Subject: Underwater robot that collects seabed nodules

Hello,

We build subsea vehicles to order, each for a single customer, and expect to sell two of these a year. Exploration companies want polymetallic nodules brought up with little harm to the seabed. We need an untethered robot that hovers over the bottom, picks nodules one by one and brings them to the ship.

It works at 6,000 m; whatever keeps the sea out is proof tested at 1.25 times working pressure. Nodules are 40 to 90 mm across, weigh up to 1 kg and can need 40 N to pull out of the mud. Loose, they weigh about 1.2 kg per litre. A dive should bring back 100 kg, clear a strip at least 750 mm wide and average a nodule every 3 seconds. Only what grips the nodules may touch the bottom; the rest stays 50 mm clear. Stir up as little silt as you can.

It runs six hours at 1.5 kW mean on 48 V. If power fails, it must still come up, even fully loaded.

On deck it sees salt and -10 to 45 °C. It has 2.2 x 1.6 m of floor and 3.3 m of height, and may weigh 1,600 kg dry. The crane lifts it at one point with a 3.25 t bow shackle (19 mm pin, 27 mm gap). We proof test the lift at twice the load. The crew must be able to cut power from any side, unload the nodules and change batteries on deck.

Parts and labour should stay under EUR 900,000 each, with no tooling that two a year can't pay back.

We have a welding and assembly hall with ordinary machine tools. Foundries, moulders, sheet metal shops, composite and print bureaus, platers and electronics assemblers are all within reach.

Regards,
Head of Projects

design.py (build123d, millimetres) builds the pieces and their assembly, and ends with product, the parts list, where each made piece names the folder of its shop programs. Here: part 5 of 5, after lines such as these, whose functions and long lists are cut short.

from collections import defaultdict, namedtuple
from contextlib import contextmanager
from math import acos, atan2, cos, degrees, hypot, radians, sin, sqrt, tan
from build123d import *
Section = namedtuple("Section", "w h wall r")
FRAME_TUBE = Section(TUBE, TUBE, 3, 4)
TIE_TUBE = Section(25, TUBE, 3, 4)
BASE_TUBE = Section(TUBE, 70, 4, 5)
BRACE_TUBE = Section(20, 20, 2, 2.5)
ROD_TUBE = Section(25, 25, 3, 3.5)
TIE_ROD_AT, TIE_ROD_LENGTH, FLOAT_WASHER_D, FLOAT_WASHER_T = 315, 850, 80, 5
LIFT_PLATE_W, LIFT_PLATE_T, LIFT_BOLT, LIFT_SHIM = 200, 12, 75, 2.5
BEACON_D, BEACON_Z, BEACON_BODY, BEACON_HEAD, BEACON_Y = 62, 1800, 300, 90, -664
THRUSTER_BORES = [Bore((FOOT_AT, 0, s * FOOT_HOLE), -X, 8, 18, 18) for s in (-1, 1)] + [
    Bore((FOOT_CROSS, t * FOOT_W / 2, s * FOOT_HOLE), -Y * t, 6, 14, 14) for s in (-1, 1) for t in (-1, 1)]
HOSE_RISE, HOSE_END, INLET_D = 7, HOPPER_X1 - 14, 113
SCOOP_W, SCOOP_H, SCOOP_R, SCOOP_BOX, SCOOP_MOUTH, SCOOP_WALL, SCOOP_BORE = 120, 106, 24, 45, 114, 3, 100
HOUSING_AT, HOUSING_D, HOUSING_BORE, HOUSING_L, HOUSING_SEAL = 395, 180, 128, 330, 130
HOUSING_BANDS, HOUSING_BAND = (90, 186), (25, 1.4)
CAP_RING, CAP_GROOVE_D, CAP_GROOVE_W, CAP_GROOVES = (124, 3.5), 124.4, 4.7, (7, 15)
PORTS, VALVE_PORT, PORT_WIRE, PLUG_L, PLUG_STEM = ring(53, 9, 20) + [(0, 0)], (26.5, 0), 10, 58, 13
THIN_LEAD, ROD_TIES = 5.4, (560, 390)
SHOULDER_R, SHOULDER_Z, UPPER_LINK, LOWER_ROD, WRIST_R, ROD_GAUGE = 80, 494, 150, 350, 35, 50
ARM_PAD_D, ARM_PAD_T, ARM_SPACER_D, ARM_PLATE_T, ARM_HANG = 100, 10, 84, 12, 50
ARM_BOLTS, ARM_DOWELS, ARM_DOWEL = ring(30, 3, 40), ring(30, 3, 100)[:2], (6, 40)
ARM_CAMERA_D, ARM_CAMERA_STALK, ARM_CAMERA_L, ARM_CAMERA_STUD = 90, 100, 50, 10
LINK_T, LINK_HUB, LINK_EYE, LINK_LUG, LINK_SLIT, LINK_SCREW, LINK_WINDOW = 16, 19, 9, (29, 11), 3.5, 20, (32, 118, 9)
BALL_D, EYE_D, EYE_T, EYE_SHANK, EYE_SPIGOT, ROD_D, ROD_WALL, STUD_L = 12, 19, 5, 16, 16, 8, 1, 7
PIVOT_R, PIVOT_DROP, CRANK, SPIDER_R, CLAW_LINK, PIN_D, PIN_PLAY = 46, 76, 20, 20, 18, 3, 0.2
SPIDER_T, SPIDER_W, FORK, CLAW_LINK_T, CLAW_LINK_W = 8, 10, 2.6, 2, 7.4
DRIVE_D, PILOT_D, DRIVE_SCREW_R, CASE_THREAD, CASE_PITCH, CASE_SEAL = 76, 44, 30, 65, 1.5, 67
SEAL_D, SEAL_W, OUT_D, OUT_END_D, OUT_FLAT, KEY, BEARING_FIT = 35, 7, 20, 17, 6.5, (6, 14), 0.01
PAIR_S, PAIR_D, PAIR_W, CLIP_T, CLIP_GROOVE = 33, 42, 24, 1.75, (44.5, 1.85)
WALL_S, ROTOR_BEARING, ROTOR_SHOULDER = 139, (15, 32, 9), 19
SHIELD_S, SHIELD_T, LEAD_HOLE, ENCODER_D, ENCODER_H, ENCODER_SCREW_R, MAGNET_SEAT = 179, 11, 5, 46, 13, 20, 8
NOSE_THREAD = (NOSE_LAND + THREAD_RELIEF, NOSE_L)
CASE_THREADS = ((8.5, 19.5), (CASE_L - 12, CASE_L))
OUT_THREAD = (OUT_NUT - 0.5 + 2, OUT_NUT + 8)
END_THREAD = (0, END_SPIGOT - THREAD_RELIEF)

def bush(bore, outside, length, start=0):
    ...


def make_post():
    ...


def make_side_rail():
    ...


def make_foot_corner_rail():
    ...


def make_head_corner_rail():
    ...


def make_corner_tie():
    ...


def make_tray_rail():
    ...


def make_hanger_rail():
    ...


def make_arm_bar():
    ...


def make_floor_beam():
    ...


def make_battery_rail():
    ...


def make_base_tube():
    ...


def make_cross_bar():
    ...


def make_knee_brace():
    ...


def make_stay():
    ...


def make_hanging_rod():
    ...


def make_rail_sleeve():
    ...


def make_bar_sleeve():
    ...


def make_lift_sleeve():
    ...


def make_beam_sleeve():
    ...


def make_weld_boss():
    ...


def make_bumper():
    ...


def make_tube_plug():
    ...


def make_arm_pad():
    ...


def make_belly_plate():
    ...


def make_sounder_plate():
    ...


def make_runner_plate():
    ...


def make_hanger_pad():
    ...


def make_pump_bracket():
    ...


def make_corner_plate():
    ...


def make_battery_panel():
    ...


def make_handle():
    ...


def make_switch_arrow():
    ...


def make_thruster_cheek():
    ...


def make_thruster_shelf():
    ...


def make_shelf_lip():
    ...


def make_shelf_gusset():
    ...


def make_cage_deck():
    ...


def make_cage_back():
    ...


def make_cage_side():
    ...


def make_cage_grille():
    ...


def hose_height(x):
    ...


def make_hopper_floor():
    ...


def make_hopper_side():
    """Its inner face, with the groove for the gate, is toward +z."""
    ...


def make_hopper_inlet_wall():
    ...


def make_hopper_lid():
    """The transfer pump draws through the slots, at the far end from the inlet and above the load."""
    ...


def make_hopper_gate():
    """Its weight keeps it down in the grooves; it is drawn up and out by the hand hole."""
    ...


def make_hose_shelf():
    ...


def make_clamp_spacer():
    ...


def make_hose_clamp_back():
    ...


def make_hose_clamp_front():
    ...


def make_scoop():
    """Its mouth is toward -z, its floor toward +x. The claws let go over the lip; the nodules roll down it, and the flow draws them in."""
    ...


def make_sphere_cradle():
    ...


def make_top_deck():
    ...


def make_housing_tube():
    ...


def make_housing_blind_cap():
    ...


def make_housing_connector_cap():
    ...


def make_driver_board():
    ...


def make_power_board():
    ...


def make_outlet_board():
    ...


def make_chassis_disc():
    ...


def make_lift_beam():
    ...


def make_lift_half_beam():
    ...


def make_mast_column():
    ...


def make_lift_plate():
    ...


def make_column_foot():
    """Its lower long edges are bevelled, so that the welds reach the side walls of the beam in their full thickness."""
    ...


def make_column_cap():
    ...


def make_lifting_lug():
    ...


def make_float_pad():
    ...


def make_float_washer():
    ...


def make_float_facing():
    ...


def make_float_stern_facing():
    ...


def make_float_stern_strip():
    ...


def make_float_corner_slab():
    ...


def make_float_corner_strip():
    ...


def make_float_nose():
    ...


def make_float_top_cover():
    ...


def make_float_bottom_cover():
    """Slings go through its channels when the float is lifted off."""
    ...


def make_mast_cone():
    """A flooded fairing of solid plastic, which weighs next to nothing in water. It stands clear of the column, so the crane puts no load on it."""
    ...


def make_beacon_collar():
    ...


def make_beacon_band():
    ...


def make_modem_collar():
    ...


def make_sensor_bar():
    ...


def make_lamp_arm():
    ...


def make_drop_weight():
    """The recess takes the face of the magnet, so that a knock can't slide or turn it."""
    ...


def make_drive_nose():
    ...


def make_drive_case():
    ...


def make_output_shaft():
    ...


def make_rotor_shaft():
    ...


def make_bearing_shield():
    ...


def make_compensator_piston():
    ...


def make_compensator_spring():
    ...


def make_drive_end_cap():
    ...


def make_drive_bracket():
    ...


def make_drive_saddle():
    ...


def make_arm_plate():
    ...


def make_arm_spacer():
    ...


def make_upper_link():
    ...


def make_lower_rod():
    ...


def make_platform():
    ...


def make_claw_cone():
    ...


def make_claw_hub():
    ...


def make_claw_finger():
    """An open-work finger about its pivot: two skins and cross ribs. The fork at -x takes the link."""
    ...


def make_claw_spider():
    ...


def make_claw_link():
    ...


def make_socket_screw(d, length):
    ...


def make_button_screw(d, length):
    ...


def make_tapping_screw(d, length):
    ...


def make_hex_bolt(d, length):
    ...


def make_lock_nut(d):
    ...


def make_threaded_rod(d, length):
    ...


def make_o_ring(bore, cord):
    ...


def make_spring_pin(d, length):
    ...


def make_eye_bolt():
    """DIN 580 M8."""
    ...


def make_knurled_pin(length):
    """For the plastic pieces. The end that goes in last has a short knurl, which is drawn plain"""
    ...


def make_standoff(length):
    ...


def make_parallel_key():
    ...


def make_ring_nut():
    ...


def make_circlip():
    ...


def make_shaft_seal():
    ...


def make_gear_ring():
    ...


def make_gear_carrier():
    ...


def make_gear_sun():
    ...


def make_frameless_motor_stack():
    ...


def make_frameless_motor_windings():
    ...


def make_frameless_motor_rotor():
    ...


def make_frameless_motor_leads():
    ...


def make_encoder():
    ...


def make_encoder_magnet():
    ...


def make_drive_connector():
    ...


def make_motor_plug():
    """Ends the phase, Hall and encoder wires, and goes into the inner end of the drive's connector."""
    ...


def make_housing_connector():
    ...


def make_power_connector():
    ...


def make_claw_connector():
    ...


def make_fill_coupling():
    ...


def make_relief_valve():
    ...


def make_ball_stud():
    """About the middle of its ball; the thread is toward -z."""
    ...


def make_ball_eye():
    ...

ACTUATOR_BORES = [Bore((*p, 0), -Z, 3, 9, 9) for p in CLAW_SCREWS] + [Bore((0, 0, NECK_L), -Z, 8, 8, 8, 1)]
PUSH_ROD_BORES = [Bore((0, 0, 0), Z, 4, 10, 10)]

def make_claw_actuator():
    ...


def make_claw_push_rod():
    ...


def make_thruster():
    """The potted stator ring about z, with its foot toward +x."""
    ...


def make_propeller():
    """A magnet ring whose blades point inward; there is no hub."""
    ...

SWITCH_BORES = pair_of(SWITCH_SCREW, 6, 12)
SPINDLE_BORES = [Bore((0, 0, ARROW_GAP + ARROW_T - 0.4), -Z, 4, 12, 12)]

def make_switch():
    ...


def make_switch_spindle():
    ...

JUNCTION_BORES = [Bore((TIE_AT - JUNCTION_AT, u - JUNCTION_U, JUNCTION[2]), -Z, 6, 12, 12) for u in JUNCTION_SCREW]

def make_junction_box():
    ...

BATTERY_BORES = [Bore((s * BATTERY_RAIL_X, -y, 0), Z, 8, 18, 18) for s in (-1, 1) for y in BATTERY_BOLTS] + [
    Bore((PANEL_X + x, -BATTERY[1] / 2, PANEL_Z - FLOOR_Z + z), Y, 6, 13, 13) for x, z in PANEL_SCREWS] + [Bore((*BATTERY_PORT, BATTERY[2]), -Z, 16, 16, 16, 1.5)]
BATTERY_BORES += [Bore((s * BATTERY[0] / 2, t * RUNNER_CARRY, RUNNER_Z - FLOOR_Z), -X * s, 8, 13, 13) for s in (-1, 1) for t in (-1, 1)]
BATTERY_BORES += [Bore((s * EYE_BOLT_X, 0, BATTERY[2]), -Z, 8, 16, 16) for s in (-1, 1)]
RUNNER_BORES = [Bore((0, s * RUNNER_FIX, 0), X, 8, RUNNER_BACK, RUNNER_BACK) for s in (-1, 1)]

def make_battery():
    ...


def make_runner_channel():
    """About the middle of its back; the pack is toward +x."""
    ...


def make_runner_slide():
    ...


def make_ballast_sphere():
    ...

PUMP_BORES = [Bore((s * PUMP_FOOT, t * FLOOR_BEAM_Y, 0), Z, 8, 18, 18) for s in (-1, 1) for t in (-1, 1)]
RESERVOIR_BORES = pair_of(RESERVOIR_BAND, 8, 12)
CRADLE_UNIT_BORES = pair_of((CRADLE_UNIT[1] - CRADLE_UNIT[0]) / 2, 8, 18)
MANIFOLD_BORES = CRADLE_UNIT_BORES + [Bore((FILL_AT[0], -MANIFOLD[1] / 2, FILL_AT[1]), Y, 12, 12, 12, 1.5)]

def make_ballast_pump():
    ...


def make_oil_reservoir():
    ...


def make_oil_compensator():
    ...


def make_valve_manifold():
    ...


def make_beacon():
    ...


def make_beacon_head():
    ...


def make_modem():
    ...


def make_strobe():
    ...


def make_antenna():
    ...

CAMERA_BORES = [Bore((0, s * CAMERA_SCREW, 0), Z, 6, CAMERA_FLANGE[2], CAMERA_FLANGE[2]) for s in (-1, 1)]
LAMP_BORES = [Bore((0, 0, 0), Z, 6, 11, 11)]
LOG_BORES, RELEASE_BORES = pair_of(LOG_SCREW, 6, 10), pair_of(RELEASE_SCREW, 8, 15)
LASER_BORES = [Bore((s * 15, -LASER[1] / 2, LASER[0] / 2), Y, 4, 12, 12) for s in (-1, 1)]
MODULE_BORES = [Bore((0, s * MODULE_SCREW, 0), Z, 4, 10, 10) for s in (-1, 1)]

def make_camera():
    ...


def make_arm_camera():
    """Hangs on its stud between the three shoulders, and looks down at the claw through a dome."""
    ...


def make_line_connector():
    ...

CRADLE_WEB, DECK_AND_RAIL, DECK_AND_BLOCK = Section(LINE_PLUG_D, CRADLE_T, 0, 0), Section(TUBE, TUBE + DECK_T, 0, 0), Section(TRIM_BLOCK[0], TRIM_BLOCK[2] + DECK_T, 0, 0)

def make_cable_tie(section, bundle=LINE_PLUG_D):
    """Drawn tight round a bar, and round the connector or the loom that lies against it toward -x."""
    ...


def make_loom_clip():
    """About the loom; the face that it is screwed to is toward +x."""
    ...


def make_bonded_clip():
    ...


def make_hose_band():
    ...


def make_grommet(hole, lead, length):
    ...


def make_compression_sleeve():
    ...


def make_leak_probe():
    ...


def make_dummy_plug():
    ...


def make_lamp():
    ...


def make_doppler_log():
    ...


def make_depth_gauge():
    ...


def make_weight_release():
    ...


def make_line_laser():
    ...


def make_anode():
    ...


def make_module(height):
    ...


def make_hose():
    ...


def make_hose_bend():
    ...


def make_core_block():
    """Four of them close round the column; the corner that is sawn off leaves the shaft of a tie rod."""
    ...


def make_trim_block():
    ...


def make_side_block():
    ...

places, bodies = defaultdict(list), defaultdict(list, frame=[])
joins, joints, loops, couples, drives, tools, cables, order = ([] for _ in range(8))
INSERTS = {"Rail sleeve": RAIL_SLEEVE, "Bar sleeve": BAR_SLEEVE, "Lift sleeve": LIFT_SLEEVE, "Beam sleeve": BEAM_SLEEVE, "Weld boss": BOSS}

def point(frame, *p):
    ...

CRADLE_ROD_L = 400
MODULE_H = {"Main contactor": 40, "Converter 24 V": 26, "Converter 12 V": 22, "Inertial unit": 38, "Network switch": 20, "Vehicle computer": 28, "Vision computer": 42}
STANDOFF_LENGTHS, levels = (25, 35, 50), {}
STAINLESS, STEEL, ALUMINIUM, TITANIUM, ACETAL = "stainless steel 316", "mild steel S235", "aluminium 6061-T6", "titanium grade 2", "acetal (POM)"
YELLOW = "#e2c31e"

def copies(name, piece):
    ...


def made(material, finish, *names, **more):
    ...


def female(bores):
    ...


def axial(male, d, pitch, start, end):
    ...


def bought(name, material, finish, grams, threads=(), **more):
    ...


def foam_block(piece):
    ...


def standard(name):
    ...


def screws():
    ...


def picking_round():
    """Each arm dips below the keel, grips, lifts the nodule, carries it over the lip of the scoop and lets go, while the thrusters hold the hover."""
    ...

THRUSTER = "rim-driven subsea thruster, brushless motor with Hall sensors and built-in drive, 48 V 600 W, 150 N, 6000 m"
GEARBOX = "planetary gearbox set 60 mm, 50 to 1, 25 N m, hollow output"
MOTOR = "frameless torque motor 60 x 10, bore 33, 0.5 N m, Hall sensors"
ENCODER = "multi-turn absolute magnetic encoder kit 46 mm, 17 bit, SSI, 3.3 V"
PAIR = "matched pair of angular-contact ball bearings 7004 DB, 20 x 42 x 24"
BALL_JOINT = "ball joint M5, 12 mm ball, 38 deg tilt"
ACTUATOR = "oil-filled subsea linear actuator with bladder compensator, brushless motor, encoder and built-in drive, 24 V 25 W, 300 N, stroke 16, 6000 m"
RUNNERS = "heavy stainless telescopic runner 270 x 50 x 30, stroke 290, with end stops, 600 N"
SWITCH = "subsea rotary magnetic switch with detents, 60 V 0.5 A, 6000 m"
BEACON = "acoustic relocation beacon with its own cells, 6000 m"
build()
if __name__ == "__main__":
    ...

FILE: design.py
    assembly = Compound(children=[
        *copies("Post", make_post()),  # Post
        *copies("Side rail", make_side_rail()),  # Side rail
        *copies("Foot corner rail", make_foot_corner_rail()),  # Foot corner rail
        *copies("Head corner rail", make_head_corner_rail()),  # Head corner rail
        *copies("Corner tie", make_corner_tie()),  # Corner tie
        *copies("Tray rail", make_tray_rail()),  # Tray rail
        *copies("Hanger rail", make_hanger_rail()),  # Hanger rail
        *copies("Hanger pad", make_hanger_pad()),  # Hanger pad
        *copies("Arm bar", make_arm_bar()),  # Arm bar
        *copies("Sounder plate", make_sounder_plate()),  # Sounder plate
        *copies("Runner plate", make_runner_plate()),  # Runner plate
        *copies("Pump bracket", make_pump_bracket()),  # Pump bracket
        *copies("Floor beam", make_floor_beam()),  # Floor beam
        *copies("Battery rail", make_battery_rail()),  # Battery rail
        *copies("Base tube", make_base_tube()),  # Base tube
        *copies("Cross bar", make_cross_bar()),  # Cross bar
        *copies("Knee brace", make_knee_brace()),  # Knee brace
        *copies("Stay", make_stay()),  # Stay
        *copies("Hanging rod", make_hanging_rod()),  # Hanging rod
        *copies("Arm pad", make_arm_pad()),  # Arm pad
        *copies("Belly plate", make_belly_plate()),  # Belly plate
        *copies("Thruster cheek", make_thruster_cheek()),  # Thruster cheek
        *copies("Thruster shelf", make_thruster_shelf()),  # Thruster shelf
        *copies("Shelf gusset", make_shelf_gusset()),  # Shelf gusset
        *copies("Shelf lip", make_shelf_lip()),  # Shelf lip
        *copies("Cage deck", make_cage_deck()),  # Cage deck
        *copies("Cage back", make_cage_back()),  # Cage back
        *copies("Cage side", make_cage_side()),  # Cage side
        *copies("Hose shelf", make_hose_shelf()),  # Hose shelf
        *copies("Lift beam", make_lift_beam()),  # Lift beam
        *copies("Lift half beam", make_lift_half_beam()),  # Lift half beam
        *copies("Lift plate", make_lift_plate()),  # Lift plate
        *copies("Mast column", make_mast_column()),  # Mast column
        *copies("Column foot", make_column_foot()),  # Column foot
        *copies("Column cap", make_column_cap()),  # Column cap
        *copies("Clamp spacer", make_clamp_spacer()),  # Clamp spacer
        *copies("Float washer", make_float_washer()),  # Float washer
        *copies("Sensor bar", make_sensor_bar()),  # Sensor bar
        *copies("Lamp arm", make_lamp_arm()),  # Lamp arm
        *copies("Handle", make_handle()),  # Handle
        *copies("Cage grille", make_cage_grille()),  # Cage grille
        *copies("Corner plate", make_corner_plate()),  # Corner plate
        *copies("Battery panel", make_battery_panel()),  # Battery panel
        *copies("Output shaft", make_output_shaft()),  # Output shaft
        *copies("Rotor shaft", make_rotor_shaft()),  # Rotor shaft
        *copies("Claw link", make_claw_link()),  # Claw link
        *copies("Rail sleeve", make_rail_sleeve()),  # Rail sleeve
        *copies("Bar sleeve", make_bar_sleeve()),  # Bar sleeve
        *copies("Lift sleeve", make_lift_sleeve()),  # Lift sleeve
        *copies("Beam sleeve", make_beam_sleeve()),  # Beam sleeve
        *copies("Weld boss", make_weld_boss()),  # Weld boss
        *copies("Lifting lug", make_lifting_lug()),  # Lifting lug
        *copies("Bumper", make_bumper()),  # Bumper
        *copies("Tube plug", make_tube_plug()),  # Tube plug
        *copies("Scoop", make_scoop()),  # Scoop
        *copies("Beacon collar", make_beacon_collar()),  # Beacon collar
        *copies("Modem collar", make_modem_collar()),  # Modem collar
        *copies("Claw cone", make_claw_cone()),  # Claw cone
        *copies("Beacon band", make_beacon_band()),  # Beacon band
        *copies("Switch arrow", make_switch_arrow()),  # Switch arrow
        *copies("Mast cone", make_mast_cone()),  # Mast cone
        *copies("Claw hub", make_claw_hub()),  # Claw hub
        *copies("Claw finger", make_claw_finger()),  # Claw finger
        *copies("Hopper floor", make_hopper_floor()),  # Hopper floor
        *copies("Hopper side", make_hopper_side()),  # Hopper side
        *copies("Hopper inlet wall", make_hopper_inlet_wall()),  # Hopper inlet wall
        *copies("Hopper gate", make_hopper_gate()),  # Hopper gate
        *copies("Hopper lid", make_hopper_lid()),  # Hopper lid
        *copies("Sphere cradle", make_sphere_cradle()),  # Sphere cradle
        *copies("Top deck", make_top_deck()),  # Top deck
        *copies("Hose clamp back", make_hose_clamp_back()),  # Hose clamp back
        *copies("Hose clamp front", make_hose_clamp_front()),  # Hose clamp front
        *copies("Arm spacer", make_arm_spacer()),  # Arm spacer
        *copies("Compensator piston", make_compensator_piston()),  # Compensator piston
        *copies("Housing tube", make_housing_tube()),  # Housing tube
        *copies("Housing blind cap", make_housing_blind_cap()),  # Housing blind cap
        *copies("Housing connector cap", make_housing_connector_cap()),  # Housing connector cap
        *copies("Driver board", make_driver_board()),  # Driver board
        *copies("Power board", make_power_board()),  # Power board
        *copies("Outlet board", make_outlet_board()),  # Outlet board
        *copies("Chassis disc", make_chassis_disc()),  # Chassis disc
        *copies("Float pad", make_float_pad()),  # Float pad
        *copies("Float facing", make_float_facing()),  # Float facing
        *copies("Float stern facing", make_float_stern_facing()),  # Float stern facing
        *copies("Float stern strip", make_float_stern_strip()),  # Float stern strip
        *copies("Float corner slab", make_float_corner_slab()),  # Float corner slab
        *copies("Float corner strip", make_float_corner_strip()),  # Float corner strip
        *copies("Float nose", make_float_nose()),  # Float nose
        *copies("Float top cover", make_float_top_cover()),  # Float top cover
        *copies("Float bottom cover", make_float_bottom_cover()),  # Float bottom cover
        *copies("Drop weight", make_drop_weight()),  # Drop weight
        *copies("Drive nose", make_drive_nose()),  # Drive nose
        *copies("Drive case", make_drive_case()),  # Drive case
        *copies("Drive end cap", make_drive_end_cap()),  # Drive end cap
        *copies("Bearing shield", make_bearing_shield()),  # Bearing shield
        *copies("Compensator spring", make_compensator_spring()),  # Compensator spring
        *copies("Drive bracket", make_drive_bracket()),  # Drive bracket
        *copies("Drive saddle", make_drive_saddle()),  # Drive saddle
        *copies("Arm plate", make_arm_plate()),  # Arm plate
        *copies("Upper link", make_upper_link()),  # Upper link
        *copies("Lower rod", make_lower_rod()),  # Lower rod
        *copies("Platform", make_platform()),  # Platform
        *copies("Claw spider", make_claw_spider()),  # Claw spider
        *copies("Thruster", make_thruster()),  # Thruster
        *copies("Propeller", make_propeller()),  # Propeller
        *copies("Switch", make_switch()),  # Switch
        *copies("Switch spindle", make_switch_spindle()),  # Switch spindle
        *copies("Junction box", make_junction_box()),  # Junction box
        *copies("Battery", make_battery()),  # Battery
        *copies("Ballast sphere", make_ballast_sphere()),  # Ballast sphere
        *copies("Ballast pump", make_ballast_pump()),  # Ballast pump
        *copies("Valve manifold", make_valve_manifold()),  # Valve manifold
        *copies("Oil reservoir", make_oil_reservoir()),  # Oil reservoir
        *copies("Oil compensator", make_oil_compensator()),  # Oil compensator
        *copies("Beacon", make_beacon()),  # Beacon
        *copies("Beacon head", make_beacon_head()),  # Beacon head
        *copies("Modem", make_modem()),  # Modem
        *copies("Strobe", make_strobe()),  # Strobe
        *copies("Antenna", make_antenna()),  # Antenna
        *copies("Runner channel", make_runner_channel()),  # Runner channel
        *copies("Runner slide", make_runner_slide()),  # Runner slide
        *copies("Eye bolt", make_eye_bolt()),  # Eye bolt
        *copies("Fill coupling", make_fill_coupling()),  # Fill coupling
        *copies("Relief valve", make_relief_valve()),  # Relief valve
        *copies("Power connector", make_power_connector()),  # Power connector
        *copies("Claw connector", make_claw_connector()),  # Claw connector
        *copies("Motor plug", make_motor_plug()),  # Motor plug
        *copies("Loom clip", make_loom_clip()),  # Loom clip
        *copies("Bonded clip", make_bonded_clip()),  # Bonded clip
        *copies("Hose band", make_hose_band()),  # Hose band
        *copies("Camera", make_camera()),  # Camera
        *copies("Lamp", make_lamp()),  # Lamp
        *copies("Doppler log", make_doppler_log()),  # Doppler log
        *copies("Depth gauge", make_depth_gauge()),  # Depth gauge
        *copies("Weight release", make_weight_release()),  # Weight release
        *copies("Line laser", make_line_laser()),  # Line laser
        *copies("Anode", make_anode()),  # Anode
        *copies("Hose", make_hose()),  # Hose
        *copies("Hose bend", make_hose_bend()),  # Hose bend
        *copies("Housing connector", make_housing_connector()),  # Housing connector
        *copies("Drive connector", make_drive_connector()),  # Drive connector
        *copies("Gear ring", make_gear_ring()),  # Gear ring
        *copies("Gear carrier", make_gear_carrier()),  # Gear carrier
        *copies("Gear sun", make_gear_sun()),  # Gear sun
        *copies("Arm camera", make_arm_camera()),  # Arm camera
        *copies("Line connector", make_line_connector()),  # Line connector
        *copies("Dummy plug", make_dummy_plug()),  # Dummy plug
        *copies("Leak probe", make_leak_probe()),  # Leak probe
        *copies("Encoder", make_encoder()),  # Encoder
        *copies("Encoder magnet", make_encoder_magnet()),  # Encoder magnet
        *copies("Ring nut", make_ring_nut()),  # Ring nut
        *copies("Circlip", make_circlip()),  # Circlip
        *copies("Shaft seal", make_shaft_seal()),  # Shaft seal
        *copies("Parallel key", make_parallel_key()),  # Parallel key
        *copies("Ball stud", make_ball_stud()),  # Ball stud
        *copies("Ball eye", make_ball_eye()),  # Ball eye
        *copies("Claw actuator", make_claw_actuator()),  # Claw actuator
        *copies("Claw push rod", make_claw_push_rod()),  # Claw push rod
        *copies("Motor stack", make_frameless_motor_stack()),  # Motor stack
        *copies("Motor windings", make_frameless_motor_windings()),  # Motor windings
        *copies("Motor leads", make_frameless_motor_leads()),  # Motor leads
        *copies("Motor rotor", make_frameless_motor_rotor()),  # Motor rotor
        *copies("Brace tie", make_cable_tie(BRACE_TUBE)),  # Brace tie
        *copies("Post tie", make_cable_tie(FRAME_TUBE)),  # Post tie
        *copies("Rail tie", make_cable_tie(TIE_TUBE)),  # Rail tie
        *copies("Tray tie", make_cable_tie(CRADLE_WEB)),  # Tray tie
        *copies("Base tie", make_cable_tie(BASE_TUBE._replace(w=BASE_TUBE.h, h=BASE_TUBE.w), THIN_LEAD)),  # Base tie
        *copies("Rod tie", make_cable_tie(ROD_TUBE, THIN_LEAD)),  # Rod tie
        *copies("Deck strap", make_cable_tie(DECK_AND_RAIL, 0)),  # Deck strap
        *copies("Trim strap", make_cable_tie(DECK_AND_BLOCK, 0)),  # Trim strap
        *copies("Trim block", make_trim_block()),  # Trim block
        *copies("Beacon tie", make_cable_tie(Section(BEACON_D, BEACON_D, 0, BEACON_D / 2), 0)),  # Beacon tie
        *copies("Housing band", bush(HOUSING_D, HOUSING_D + 2 * HOUSING_BAND[1], HOUSING_BAND[0])),  # Housing band
        *copies("Float core block", make_core_block()),  # Float core block
        *copies("Float side block", make_side_block()),  # Float side block
        *copies("Main contactor", make_module(MODULE_H["Main contactor"])),  # Main contactor
        *copies("Converter 24 V", make_module(MODULE_H["Converter 24 V"])),  # Converter 24 V
        *copies("Converter 12 V", make_module(MODULE_H["Converter 12 V"])),  # Converter 12 V
        *copies("Inertial unit", make_module(MODULE_H["Inertial unit"])),  # Inertial unit
        *copies("Network switch", make_module(MODULE_H["Network switch"])),  # Network switch
        *copies("Vehicle computer", make_module(MODULE_H["Vehicle computer"])),  # Vehicle computer
        *copies("Vision computer", make_module(MODULE_H["Vision computer"])),  # Vision computer
        *copies("Output bearing inner ring", bush(OUT_D, 27, PAIR_W)),  # Output bearing inner ring
        *copies("Output bearing outer ring", bush(27.5, PAIR_D, PAIR_W)),  # Output bearing outer ring
        *copies("Rotor bearing inner ring", bush(ROTOR_BEARING[0], 20.4, ROTOR_BEARING[2])),  # Rotor bearing inner ring
        *copies("Rotor bearing outer ring", bush(20.9, *ROTOR_BEARING[1:])),  # Rotor bearing outer ring
        *copies("Housing O-ring", make_o_ring(*CAP_RING)),  # Housing O-ring
        *copies("Nose O-ring", make_o_ring(63.5, 2)),  # Nose O-ring
        *copies("Piston O-ring", make_o_ring(58, 2)),  # Piston O-ring
        *copies("Cradle rod", make_threaded_rod(8, CRADLE_ROD_L)),  # Cradle rod
        *copies("Float tie rod", make_threaded_rod(16, TIE_ROD_LENGTH)),  # Float tie rod
        *copies("Lead grommet", make_grommet(LEAD_HOLE, 1.4, SHIELD_T)),  # Lead grommet
        *copies("Compression sleeve", make_compression_sleeve()),  # Compression sleeve
        *copies("Washer M8", bush(8.4, 16, 1.6)),  # Washer M8
        *copies("Washer M12", bush(13, 24, LIFT_SHIM)),  # Washer M12
        *copies("Battery connector", make_power_connector()),  # Battery connector
        *copies("Large washer M4", bush(4.3, 12, 1)),  # Large washer M4
        *copies("Bolt M12 x 55", make_hex_bolt(12, 55)),  # Bolt M12 x 55
        *copies("Oil screw M6 x 6", make_button_screw(6, 6)),  # Oil screw M6 x 6
        *copies("Oil screw M6 x 10", make_button_screw(6, 10)),  # Oil screw M6 x 10
        *copies("Bleed screw M6 x 6", make_button_screw(6, 6)),  # Bleed screw M6 x 6
        *copies("Lock nut M6", make_lock_nut(6)),  # Lock nut M6
        *copies("Lock nut M8", make_lock_nut(8)),  # Lock nut M8
        *copies("Lock nut M16", make_lock_nut(16)),  # Lock nut M16
        *copies("Standoff M4 x 25", make_standoff(25)),  # Standoff M4 x 25
        *copies("Standoff M4 x 35", make_standoff(35)),  # Standoff M4 x 35
        *copies("Standoff M4 x 50", make_standoff(50)),  # Standoff M4 x 50
        *copies("Knurled pin 3 x 16", make_knurled_pin(16)),  # Knurled pin 3 x 16
        *copies("Knurled pin 3 x 26", make_knurled_pin(26)),  # Knurled pin 3 x 26
        *copies("Spring pin 3 x 10", make_spring_pin(PIN_D, SPIDER_W)),  # Spring pin 3 x 10
        *copies("Spring pin 6 x 40", make_spring_pin(*ARM_DOWEL)),  # Spring pin 6 x 40
        *copies("Screw M3 x 20", make_socket_screw(3, 20)),  # Screw M3 x 20
        *copies("Screw M4 x 10", make_socket_screw(4, 10)),  # Screw M4 x 10
        *copies("Screw M4 x 16", make_socket_screw(4, 16)),  # Screw M4 x 16
        *copies("Screw M4 x 70", make_socket_screw(4, 70)),  # Screw M4 x 70
        *copies("Screw M5 x 20", make_socket_screw(5, 20)),  # Screw M5 x 20
        *copies("Screw M6 x 12", make_socket_screw(6, 12)),  # Screw M6 x 12
        *copies("Screw M6 x 16", make_socket_screw(6, 16)),  # Screw M6 x 16
        *copies("Screw M6 x 20", make_socket_screw(6, 20)),  # Screw M6 x 20
        *copies("Screw M6 x 25", make_socket_screw(6, 25)),  # Screw M6 x 25
        *copies("Screw M6 x 40", make_socket_screw(6, 40)),  # Screw M6 x 40
        *copies("Screw M8 x 20", make_socket_screw(8, 20)),  # Screw M8 x 20
        *copies("Screw M8 x 16", make_socket_screw(8, 16)),  # Screw M8 x 16
        *copies("Screw M8 x 30", make_socket_screw(8, 30)),  # Screw M8 x 30
        *copies("Screw M8 x 35", make_socket_screw(8, 35)),  # Screw M8 x 35
        *copies("Screw M8 x 45", make_socket_screw(8, 45)),  # Screw M8 x 45
        *copies("Screw M8 x 55", make_socket_screw(8, 55)),  # Screw M8 x 55
        *copies("Screw M8 x 80", make_socket_screw(8, 80)),  # Screw M8 x 80
        *copies("Screw M8 x 90", make_socket_screw(8, 90)),  # Screw M8 x 90
        *copies("Button screw M3 x 6", make_button_screw(3, 6)),  # Button screw M3 x 6
        *copies("Button screw M6 x 12", make_button_screw(6, 12)),  # Button screw M6 x 12
        *copies("Button screw M6 x 20", make_button_screw(6, 20)),  # Button screw M6 x 20
        *copies("Tapping screw 2.9 x 16", make_tapping_screw(2.9, 16)),  # Tapping screw 2.9 x 16
        *copies("Tapping screw 4.8 x 13", make_tapping_screw(4.8, 13)),  # Tapping screw 4.8 x 13
        *copies("Tapping screw 4.8 x 19", make_tapping_screw(4.8, 19)),  # Tapping screw 4.8 x 19
        *copies("Tapping screw 4.8 x 25", make_tapping_screw(4.8, 25)),  # Tapping screw 4.8 x 25
    ])

    product = {
        "name": "Eureka II nodule-collecting autonomous underwater robot",
        "yearly": 2,
        "pieces": {
            **made(STAINLESS, "#8d8a86 stainless steel", "Post", "Side rail", "Foot corner rail", "Head corner rail", "Corner tie", "Tray rail", "Hanger rail", "Floor beam",
                   "Battery rail", "Base tube", "Cross bar", "Knee brace", "Stay", "Hanging rod", "Arm pad", "Belly plate", "Thruster cheek", "Thruster shelf",
                   "Shelf gusset", "Shelf lip", "Hose shelf", "Lift beam", "Lift half beam", "Lift plate", "Mast column", "Column foot", "Column cap", "Hanger pad", "Arm bar",
                   "Sounder plate", "Runner plate", "Pump bracket", *INSERTS),
            **made(STAINLESS, "stainless steel", "Cage deck", "Cage back", "Cage side", "Cage grille", "Corner plate", "Battery panel", "Handle", "Clamp spacer",
                   "Float washer", "Sensor bar", "Lamp arm", "Rotor shaft", "Claw link", "Hopper gate"),
            **made(STAINLESS, "stainless steel", "Output shaft", threads=[axial(True, OUT_D, 1, *OUT_THREAD)]),
            **made(STAINLESS, YELLOW + " paint", "Lifting lug"),
            **made("stainless steel 304", "stainless steel", "Compensator spring"),
            **made(STEEL, "dark grey paint", "Drop weight"),
            **made("titanium grade 5", "#66686b titanium", "Housing tube"),
            **made(TITANIUM, "#66686b titanium", "Housing blind cap", "Housing connector cap"),
            **made(ALUMINIUM, "#4a4f52 anodised aluminium", "Drive nose", threads=[axial(True, CASE_THREAD, CASE_PITCH, *NOSE_THREAD)]),
            **made(ALUMINIUM, "#4a4f52 anodised aluminium", "Drive case", threads=[axial(False, CASE_THREAD, CASE_PITCH, *span) for span in CASE_THREADS]),
            **made(ALUMINIUM, "#9a9c9e anodised aluminium", "Drive end cap", threads=[axial(True, CASE_THREAD, CASE_PITCH, *END_THREAD)]),
            **made(ALUMINIUM, "black anodised aluminium", "Drive bracket", "Drive saddle", "Upper link", "Lower rod", "Platform", "Claw spider", "Arm spacer"),
            **made(ALUMINIUM, "#1c2a5a anodised aluminium", "Arm plate"),
            **made(ALUMINIUM, "aluminium", "Bearing shield", "Chassis disc"),
            **made(ACETAL, "black plastic", "Compensator piston"),
            **made(ACETAL, "#c4c8cc plastic", "Hose clamp back", "Hose clamp front"),
            **made("HDPE", "black plastic", "Hopper floor", "Hopper side", "Hopper inlet wall", "Hopper lid", "Sphere cradle", "Top deck"),
            **made("ASA", "black plastic", "Bumper", "Tube plug", "Scoop", "Claw cone"),
            **made("ASA", "#c8321e plastic", "Claw hub"),
            **made("PVC", "black plastic", "Beacon collar", "Modem collar"),
            **made("PVC", "white plastic", "Beacon band"),
            **made("ASA", YELLOW + " plastic", "Switch arrow"),
            **made("resin", "#7a2a22 plastic", "Claw finger"),
            **made("rubber EPDM", "black rubber", "Float pad"),
            **made("ABS", YELLOW + " paint", "Float facing", "Float stern facing", "Float stern strip", "Float top cover", "Float bottom cover", "Mast cone"),
            **made("FR4", "green", "Driver board", "Power board", "Outlet board"),
            **{name: foam_block(piece()) for name, piece in (("Float core block", make_core_block), ("Float side block", make_side_block), ("Float nose", make_float_nose),
                                                             ("Float corner slab", make_float_corner_slab), ("Float corner strip", make_float_corner_strip))},
            "Thruster": bought(THRUSTER, "potted stator in polyurethane", "black plastic", 3100, female(THRUSTER_BORES)),
            "Propeller": bought(THRUSTER, "magnets in glass-filled polymer", "#8a8468 plastic", 500),
            "Switch": bought(SWITCH, ACETAL, "black plastic", 430, female(SWITCH_BORES)),
            "Switch spindle": bought(SWITCH, TITANIUM, "titanium", 15, female(SPINDLE_BORES)),
            "Junction box": bought("oil-filled subsea junction box with diaphragm compensator, 8 moulded leads, a 15 A fuse for each thruster, 60 V 40 A, 6000 m", "PVC", "light grey plastic", 1000, female(JUNCTION_BORES)),
            "Battery": bought("pressure-tolerant lithium-ion battery 48 V 100 Ah with monitor, thermistors, fuse and contactor, oil-filled, 6000 m", "polymer case", "black plastic", 74000, female(BATTERY_BORES)),
            "Ballast sphere": bought("titanium ballast sphere 356 mm, 19 L, 750 bar, with dip tube", "titanium", "#2a2d33 paint", 18500),

            "Ballast pump": bought("subsea ballast pump unit with motor, drive, intensifier and relief valve, 48 V 1500 W, 1 L/min at 600 bar", STAINLESS, "#3c4048 paint", 36000, female(PUMP_BORES)),
            "Valve manifold": bought("oil-filled manifold of 8 solenoid valves with 4 pressure sensors and inlet filter, 24 V 20 W, 1000 bar", STAINLESS, "stainless steel", 7500, female(MANIFOLD_BORES)),
            "Fill coupling": bought("quick coupling M12x1.5 with check valve and cap, 1000 bar", STAINLESS, "stainless steel", 110, [axial(True, 12, 1.5, 0, -10)]),
            "Relief valve": bought("subsea pressure relief valve M12x1.5 with vacuum test port, opens at 0.7 bar, 1000 bar", TITANIUM, "titanium", 14, [axial(True, 12, 1.5, 0, -10)]),
            "Runner channel": bought(RUNNERS, STAINLESS, "stainless steel", 1300, female(RUNNER_BORES)),
            "Runner slide": bought(RUNNERS, STAINLESS, "stainless steel", 1000),
            "Eye bolt": bought("eye bolt DIN 580 M8, A4", STAINLESS, "stainless steel", 60, [axial(True, 8, 1.25, 0, -13)]),
            "Antenna": bought("mast antenna with GNSS, Iridium and Wi-Fi radios, Ethernet, 24 V 3 W, 6000 m", "polyurethane", "grey plastic", 60),
            "Oil reservoir": bought("subsea oil reservoir 1.5 L with band clamps", "PVC", "#c9cacd plastic", 2600, female(RESERVOIR_BORES)),
            "Oil compensator": bought("subsea oil compensator 0.5 L, 0.5 bar", ACETAL, "light grey plastic", 1500, female(CRADLE_UNIT_BORES)),
            "Beacon": bought(BEACON, "painted aluminium", "#b0202c paint", 1700),
            "Beacon head": bought(BEACON, "polyurethane", "#3c4a6e plastic", 350),
            "Modem": bought("acoustic modem 24 V 30 W, 6000 m", TITANIUM, "black plastic", 1000),
            "Strobe": bought("recovery strobe with its own cell, 6000 m", TITANIUM, "grey plastic", 70),
            "Camera": bought("subsea machine vision camera, sapphire window, 24 V 6 W, Ethernet, 6000 m", TITANIUM, "titanium", 1200, female(CAMERA_BORES)),
            "Arm camera": bought("subsea dome camera with ring light, 24 V 8 W, Ethernet, 6000 m", TITANIUM, "black plastic", 1400, [axial(True, ARM_CAMERA_STUD, 1.5, 0, ARM_PLATE_T - 1)]),
            "Line connector": bought("wet-mate in-line connector pair, keyed, with locking sleeves, 300 V 20 A, 1000 bar", "neoprene and acetal", "#b02420 plastic", 80),
            **{name: bought(f"nylon cable tie 7.6 x {length}", "PA6", "white plastic", 3, flexible=True) for name, length in (
                ("Brace tie", 200), ("Post tie", 300), ("Rail tie", 250), ("Tray tie", 200), ("Rod tie", 150), ("Base tie", 300), ("Beacon tie", 250))},
            "Deck strap": bought("nylon cable tie 7.6 x 300, black", "PA6", "black plastic", 3, flexible=True),
            "Trim strap": bought("nylon cable tie 7.6 x 800, black, 540 N", "PA6", "black plastic", 10, flexible=True),
            "Trim block": {**foam_block(make_trim_block()), "finish": "#6b6a5e plastic"},
            "Loom clip": bought("nylon P-clip 25, 12 wide, for a 5 screw", "PA6", "black plastic", 3),
            "Bonded clip": bought("nylon cable clip 25 with a foot for bonding", "PA6", "white plastic", 4),
            "Hose band": bought("worm-drive hose clip 100 to 120, 9 wide, A4", STAINLESS, "stainless steel", 28, flexible=True),
            "Housing band": bought("neoprene band for 180, 25 wide", "rubber neoprene", "black rubber", 25),
            "Lead grommet": bought("cable grommet for a 5 hole and a 1.4 lead", "rubber NBR", "black rubber", 0.2),
            "Compression sleeve": bought("flanged compression limiter for M6 and a 9 hole, 10 long, A4", STAINLESS, "stainless steel", 4),
            "Leak probe": bought("two-wire leak sensor with sponge tip, 3.3 V", "plastic", "white plastic", 1),
            "Dummy plug": bought("wet-mate dummy plug with locking sleeve, 1000 bar", "neoprene and acetal", "#b02420 plastic", 12),
            "Lamp": bought("subsea LED lamp 24 V 60 W, 6000 m", TITANIUM, "black plastic", 380, female(LAMP_BORES)),
            "Doppler log": bought("Doppler velocity log 24 V 5 W, 6000 m", TITANIUM, "black plastic", 1900, female(LOG_BORES)),
            "Depth gauge": bought("depth sensor 1000 bar, 24 V 0.5 W", TITANIUM, "titanium", 190, female(LAMP_BORES)),
            "Weight release": bought("permanent-magnet release 3000 N with its own cell and timer, 24 V, 6000 m", STAINLESS, "black plastic", 3600, female(RELEASE_BORES)),
            "Line laser": bought("subsea line laser 24 V 1 W, 6000 m", TITANIUM, "titanium", 110, female(LASER_BORES)),
            "Anode": bought("zinc anode 56 x 18", "zinc", "zinc", 240),
            "Hose": bought("rigid PVC-U pipe 110 x 104 with one swept elbow", "PVC", "black plastic", 1300),
            "Hose bend": bought("45 degree long-radius PVC-U bend 110 x 104, solvent socket and spigot", "PVC", "black plastic", 400),
            **{name: bought("wet-mate bulkhead connector M16x1.5 with keyed plug and locking sleeve, 300 V 60 A, 1000 bar", TITANIUM, "#a82420 plastic", 90, [axial(True, 16, 1.5, 0, -PLUG_STEM)])
               for name in ("Power connector", "Battery connector")},
            "Housing connector": bought("wet-mate bulkhead connector M16x1.5 with keyed plug and locking sleeve, 24 pins, 300 V 10 A, 1000 bar", TITANIUM, "#a82420 plastic", 70, [axial(True, 16, 1.5, 0, -PLUG_STEM)]),
            "Claw connector": bought("micro wet-mate connector M8x1 with keyed plug and locking sleeve, 4 pins, 300 V 3 A, 1000 bar", TITANIUM, "black plastic", 9, [axial(True, 8, 1, 0, -6)]),
            "Motor plug": bought("keyed crimp plug, 12 pins, 15 A, for the inner end of a bulkhead connector", "plastic", "white plastic", 2),
            "Drive connector": bought("wet-mate bulkhead connector M12x1.5 with keyed plug and locking sleeve, 12 pins, 300 V 15 A, 1000 bar", TITANIUM, "black plastic", 35, [axial(True, 12, 1.5, 0, -7)]),
            "Main contactor": bought("sealed contactor with precharge and insulation monitor, 48 V 150 A, coil 48 V with a 1 A fuse", "plastic", "black plastic", 400, female(MODULE_BORES)),
            "Converter 24 V": bought("DC-DC converter 48 V to 24 V, 500 W, with input fuse and fan", "aluminium", "aluminium", 290, female(MODULE_BORES)),
            "Converter 12 V": bought("DC-DC converter 24 V to 12 V, 100 W, with input fuse", "aluminium", "aluminium", 200, female(MODULE_BORES)),
            "Inertial unit": bought("inertial navigation unit 12 V 5 W", "aluminium", "black anodised aluminium", 420, female(MODULE_BORES)),
            "Network switch": bought("Ethernet switch, 9 ports, 12 V 4 W", "aluminium", "aluminium", 110, female(MODULE_BORES)),
            "Vehicle computer": bought("embedded computer with 3 CAN ports and watchdog, 12 V 10 W", "aluminium", "aluminium", 210, female(MODULE_BORES)),
            "Vision computer": bought("embedded GPU computer 12 V 25 W, with fan", "aluminium", "black anodised aluminium", 380, female(MODULE_BORES)),
            "Gear ring": bought(GEARBOX, "steel", "blackened steel", 660),
            "Gear carrier": bought(GEARBOX, "steel", "steel", 380),
            "Gear sun": bought(GEARBOX, "steel", "steel", 50),
            "Motor stack": bought(MOTOR, "laminated silicon steel", "steel", 67.9),
            "Motor windings": bought(MOTOR, "copper, potted", "copper", 70),
            "Motor leads": bought(MOTOR, "copper wire in ptfe, glass-epoxy board", "green", 2.4),
            "Motor rotor": bought(MOTOR, "steel ring with neodymium magnets", "nickel", 53.6),
            "Encoder": bought(ENCODER, "plastic", "green", 22),
            "Encoder magnet": bought(ENCODER, "steel", "nickel", 7),
            "Output bearing inner ring": bought(PAIR, "bearing steel 100Cr6", "steel", 45),
            "Output bearing outer ring": bought(PAIR, "bearing steel 100Cr6", "steel", 95),
            "Rotor bearing inner ring": {"bought": "BEARING 6002"},
            "Rotor bearing outer ring": {"bought": "BEARING 6002"},
            "Ring nut": bought("self-locking bearing nut KM4, M20x1, A4", STAINLESS, "stainless steel", 19, [axial(False, OUT_D, 1, 0, 6)]),
            "Circlip": bought("internal circlip DIN 472 42 x 1.75", "spring steel", "blackened steel", 5, flexible=True),
            "Shaft seal": bought("pressure-type rotary shaft seal 20 x 35 x 7, 5 bar, nbr", "rubber NBR", "black rubber", 4),
            "Parallel key": bought("parallel key DIN6885 A 6 x 6 x 14, stainless", STAINLESS, "stainless steel", 3.6),
            **{f"Oil screw M6 x {n}": bought(f"sealing screw M6 x {n} with O-ring, A4", STAINLESS, "stainless steel", grams, [axial(True, 6, 1, 0, -n)]) for n, grams in ((6, 2.6), (10, 3.3))},
            "Bleed screw M6 x 6": bought("sealing screw M6 x 6 with O-ring, A4, red head", STAINLESS, "#b02420 paint", 2.6, [axial(True, 6, 1, 0, -6)]),
            "Housing O-ring": {"bought": "ORING 124x3.5", "material": "rubber NBR"},
            "Nose O-ring": {"bought": "ORING 63.5x2", "material": "rubber NBR"},
            "Piston O-ring": {"bought": "ORING 58x2", "material": "rubber NBR"},
            "Ball stud": bought(BALL_JOINT, STAINLESS, "stainless steel", 11, [axial(True, 5, 0.8, (LINK_T - ROD_GAUGE) / 2, (LINK_T - ROD_GAUGE) / 2 - STUD_L)]),
            "Ball eye": bought(BALL_JOINT, "glass-filled polymer", "black plastic", 2.3),
            "Claw actuator": bought(ACTUATOR, TITANIUM, "black plastic", 240, female(ACTUATOR_BORES)),
            "Claw push rod": bought(ACTUATOR, STAINLESS, "stainless steel", 13, female(PUSH_ROD_BORES)),
            "Cradle rod": standard(f"ROD M8x{CRADLE_ROD_L}"),
            "Float tie rod": standard(f"ROD M16x{TIE_ROD_LENGTH}"),
            "Large washer M4": bought("large washer ISO7093 M4, 12 x 1, A4", STAINLESS, "stainless steel", 0.8),
            **{f"Standoff M4 x {n}": bought(f"male-female hexagon standoff M4 x {n} + 8, 7 across flats, brass", "brass", "brass", 0.35 * n, [axial(True, 4, 0.7, 0, -8), axial(False, 4, 0.7, n, n - 10)]) for n in STANDOFF_LENGTHS},
            **{f"Knurled pin 3 x {n}": bought(f"hinge pin 3 x {n}, knurled to 3.3 at one end, A4", STAINLESS, "stainless steel", 0.056 * n) for n in (16, 26)},
            "Spring pin 3 x 10": bought("coiled spring pin ISO8750 3 x 10, A4", STAINLESS, "stainless steel", 0.35),
            "Spring pin 6 x 40": bought("coiled spring pin ISO8750 6 x 40, A4", STAINLESS, "stainless steel", 5.6),
            **screws(),
        },
        "bodies": {**bodies, "frame": []},
        "joins": joins,
        "joints": joints,
        "stops": [{"joint": "hopper gate", "at": 0, "between": ["Hopper gate-1", "Hopper floor-1"]}],
        "loops": loops,
        "couples": couples,
        "drives": drives,
        "tools": tools,
        "balances": True,
        "stands": False,
        "mounted": ["Lifting lug-1"],
        "digs": [f"Claw finger-{k + 1}" for k in range(len(places["Claw finger"]))],
        "carries": [{"on": ["Hopper floor-1"], "newtons": 1000}],
        # Rails
        #   48 V, 2 x 60 A from the two batteries, through the main contactor to the 24 V converter and to three power boards with two 40 A fuses each:
        #     junction boxes 1 to 4 (12.5 A a thruster at full thrust, each behind 15 A), ballast pump, drive housing; the computer holds each to 30 A, and all to 120 A
        #   24 V, 20 A from its converter to three outlet boards, with ten switched outlets of 4 A and a feed of 8 A each:
        #     first board: the 8 ballast valves, by the "valves" lead
        #     second board: 3 claws (1 A each), 4 lamps (2.5 A each) and 2 lasers, by cores of the "junction box" leads; its feed goes to the computer housing
        #     third board, there: 5 cameras, Doppler log with depth gauge, modem, antenna, 2 releases; its feed goes to the 12 V converter
        #   12 V, 8 A from its converter, inside the computer housing only: computers, network switch, inertial unit
        # Drivers and inputs
        #   9 shoulder motors (3 A rated, 8 A peak), their Hall sensors and encoders: a driver board each, by the "shoulder" leads; there are no brakes
        #   11 thrusters, 3 claws and the ballast pump have their own drives, on CAN; thrusters, claws, lamps and lasers by the junction boxes
        #   4 pressure sensors of the spheres: first outlet board. Leak probes: the lowest board of each housing. All boards are on CAN
        #   5 cameras, antenna, deck socket: network switch. Doppler log, depth gauge: inertial unit. Modem, releases: vehicle computer
        # Stop: the batteries feed the contactor's coil through its fuse and the four corner switches in series, so any one of them cuts all three rails
        "cables": cables,
        "order": order,
        "show": picking_round(),
        "spec": {
            "work": [{"drive": "fore claw", "by": "motor", "out": "fore finger 1", "travel": 40, "newtons": 1500, "rated": 300}],
            "grams": 1400000,
            "flows": [{"of": "water", "bar": 0.1, "in": point(places["Scoop"][0], 0, 0, 10 - SCOOP_MOUTH), "out": [HOSE_END + 10, 0, hose_height(HOSE_END + 10)], "bore": 98}],
            "depth_m": 6000, "volts": 48, "watts": 1500, "run_hours": 6, "ip": 68, "use": "underwater, salt water, outdoor", "celsius": [-10, 45], "ambient": 30,
        },
    }
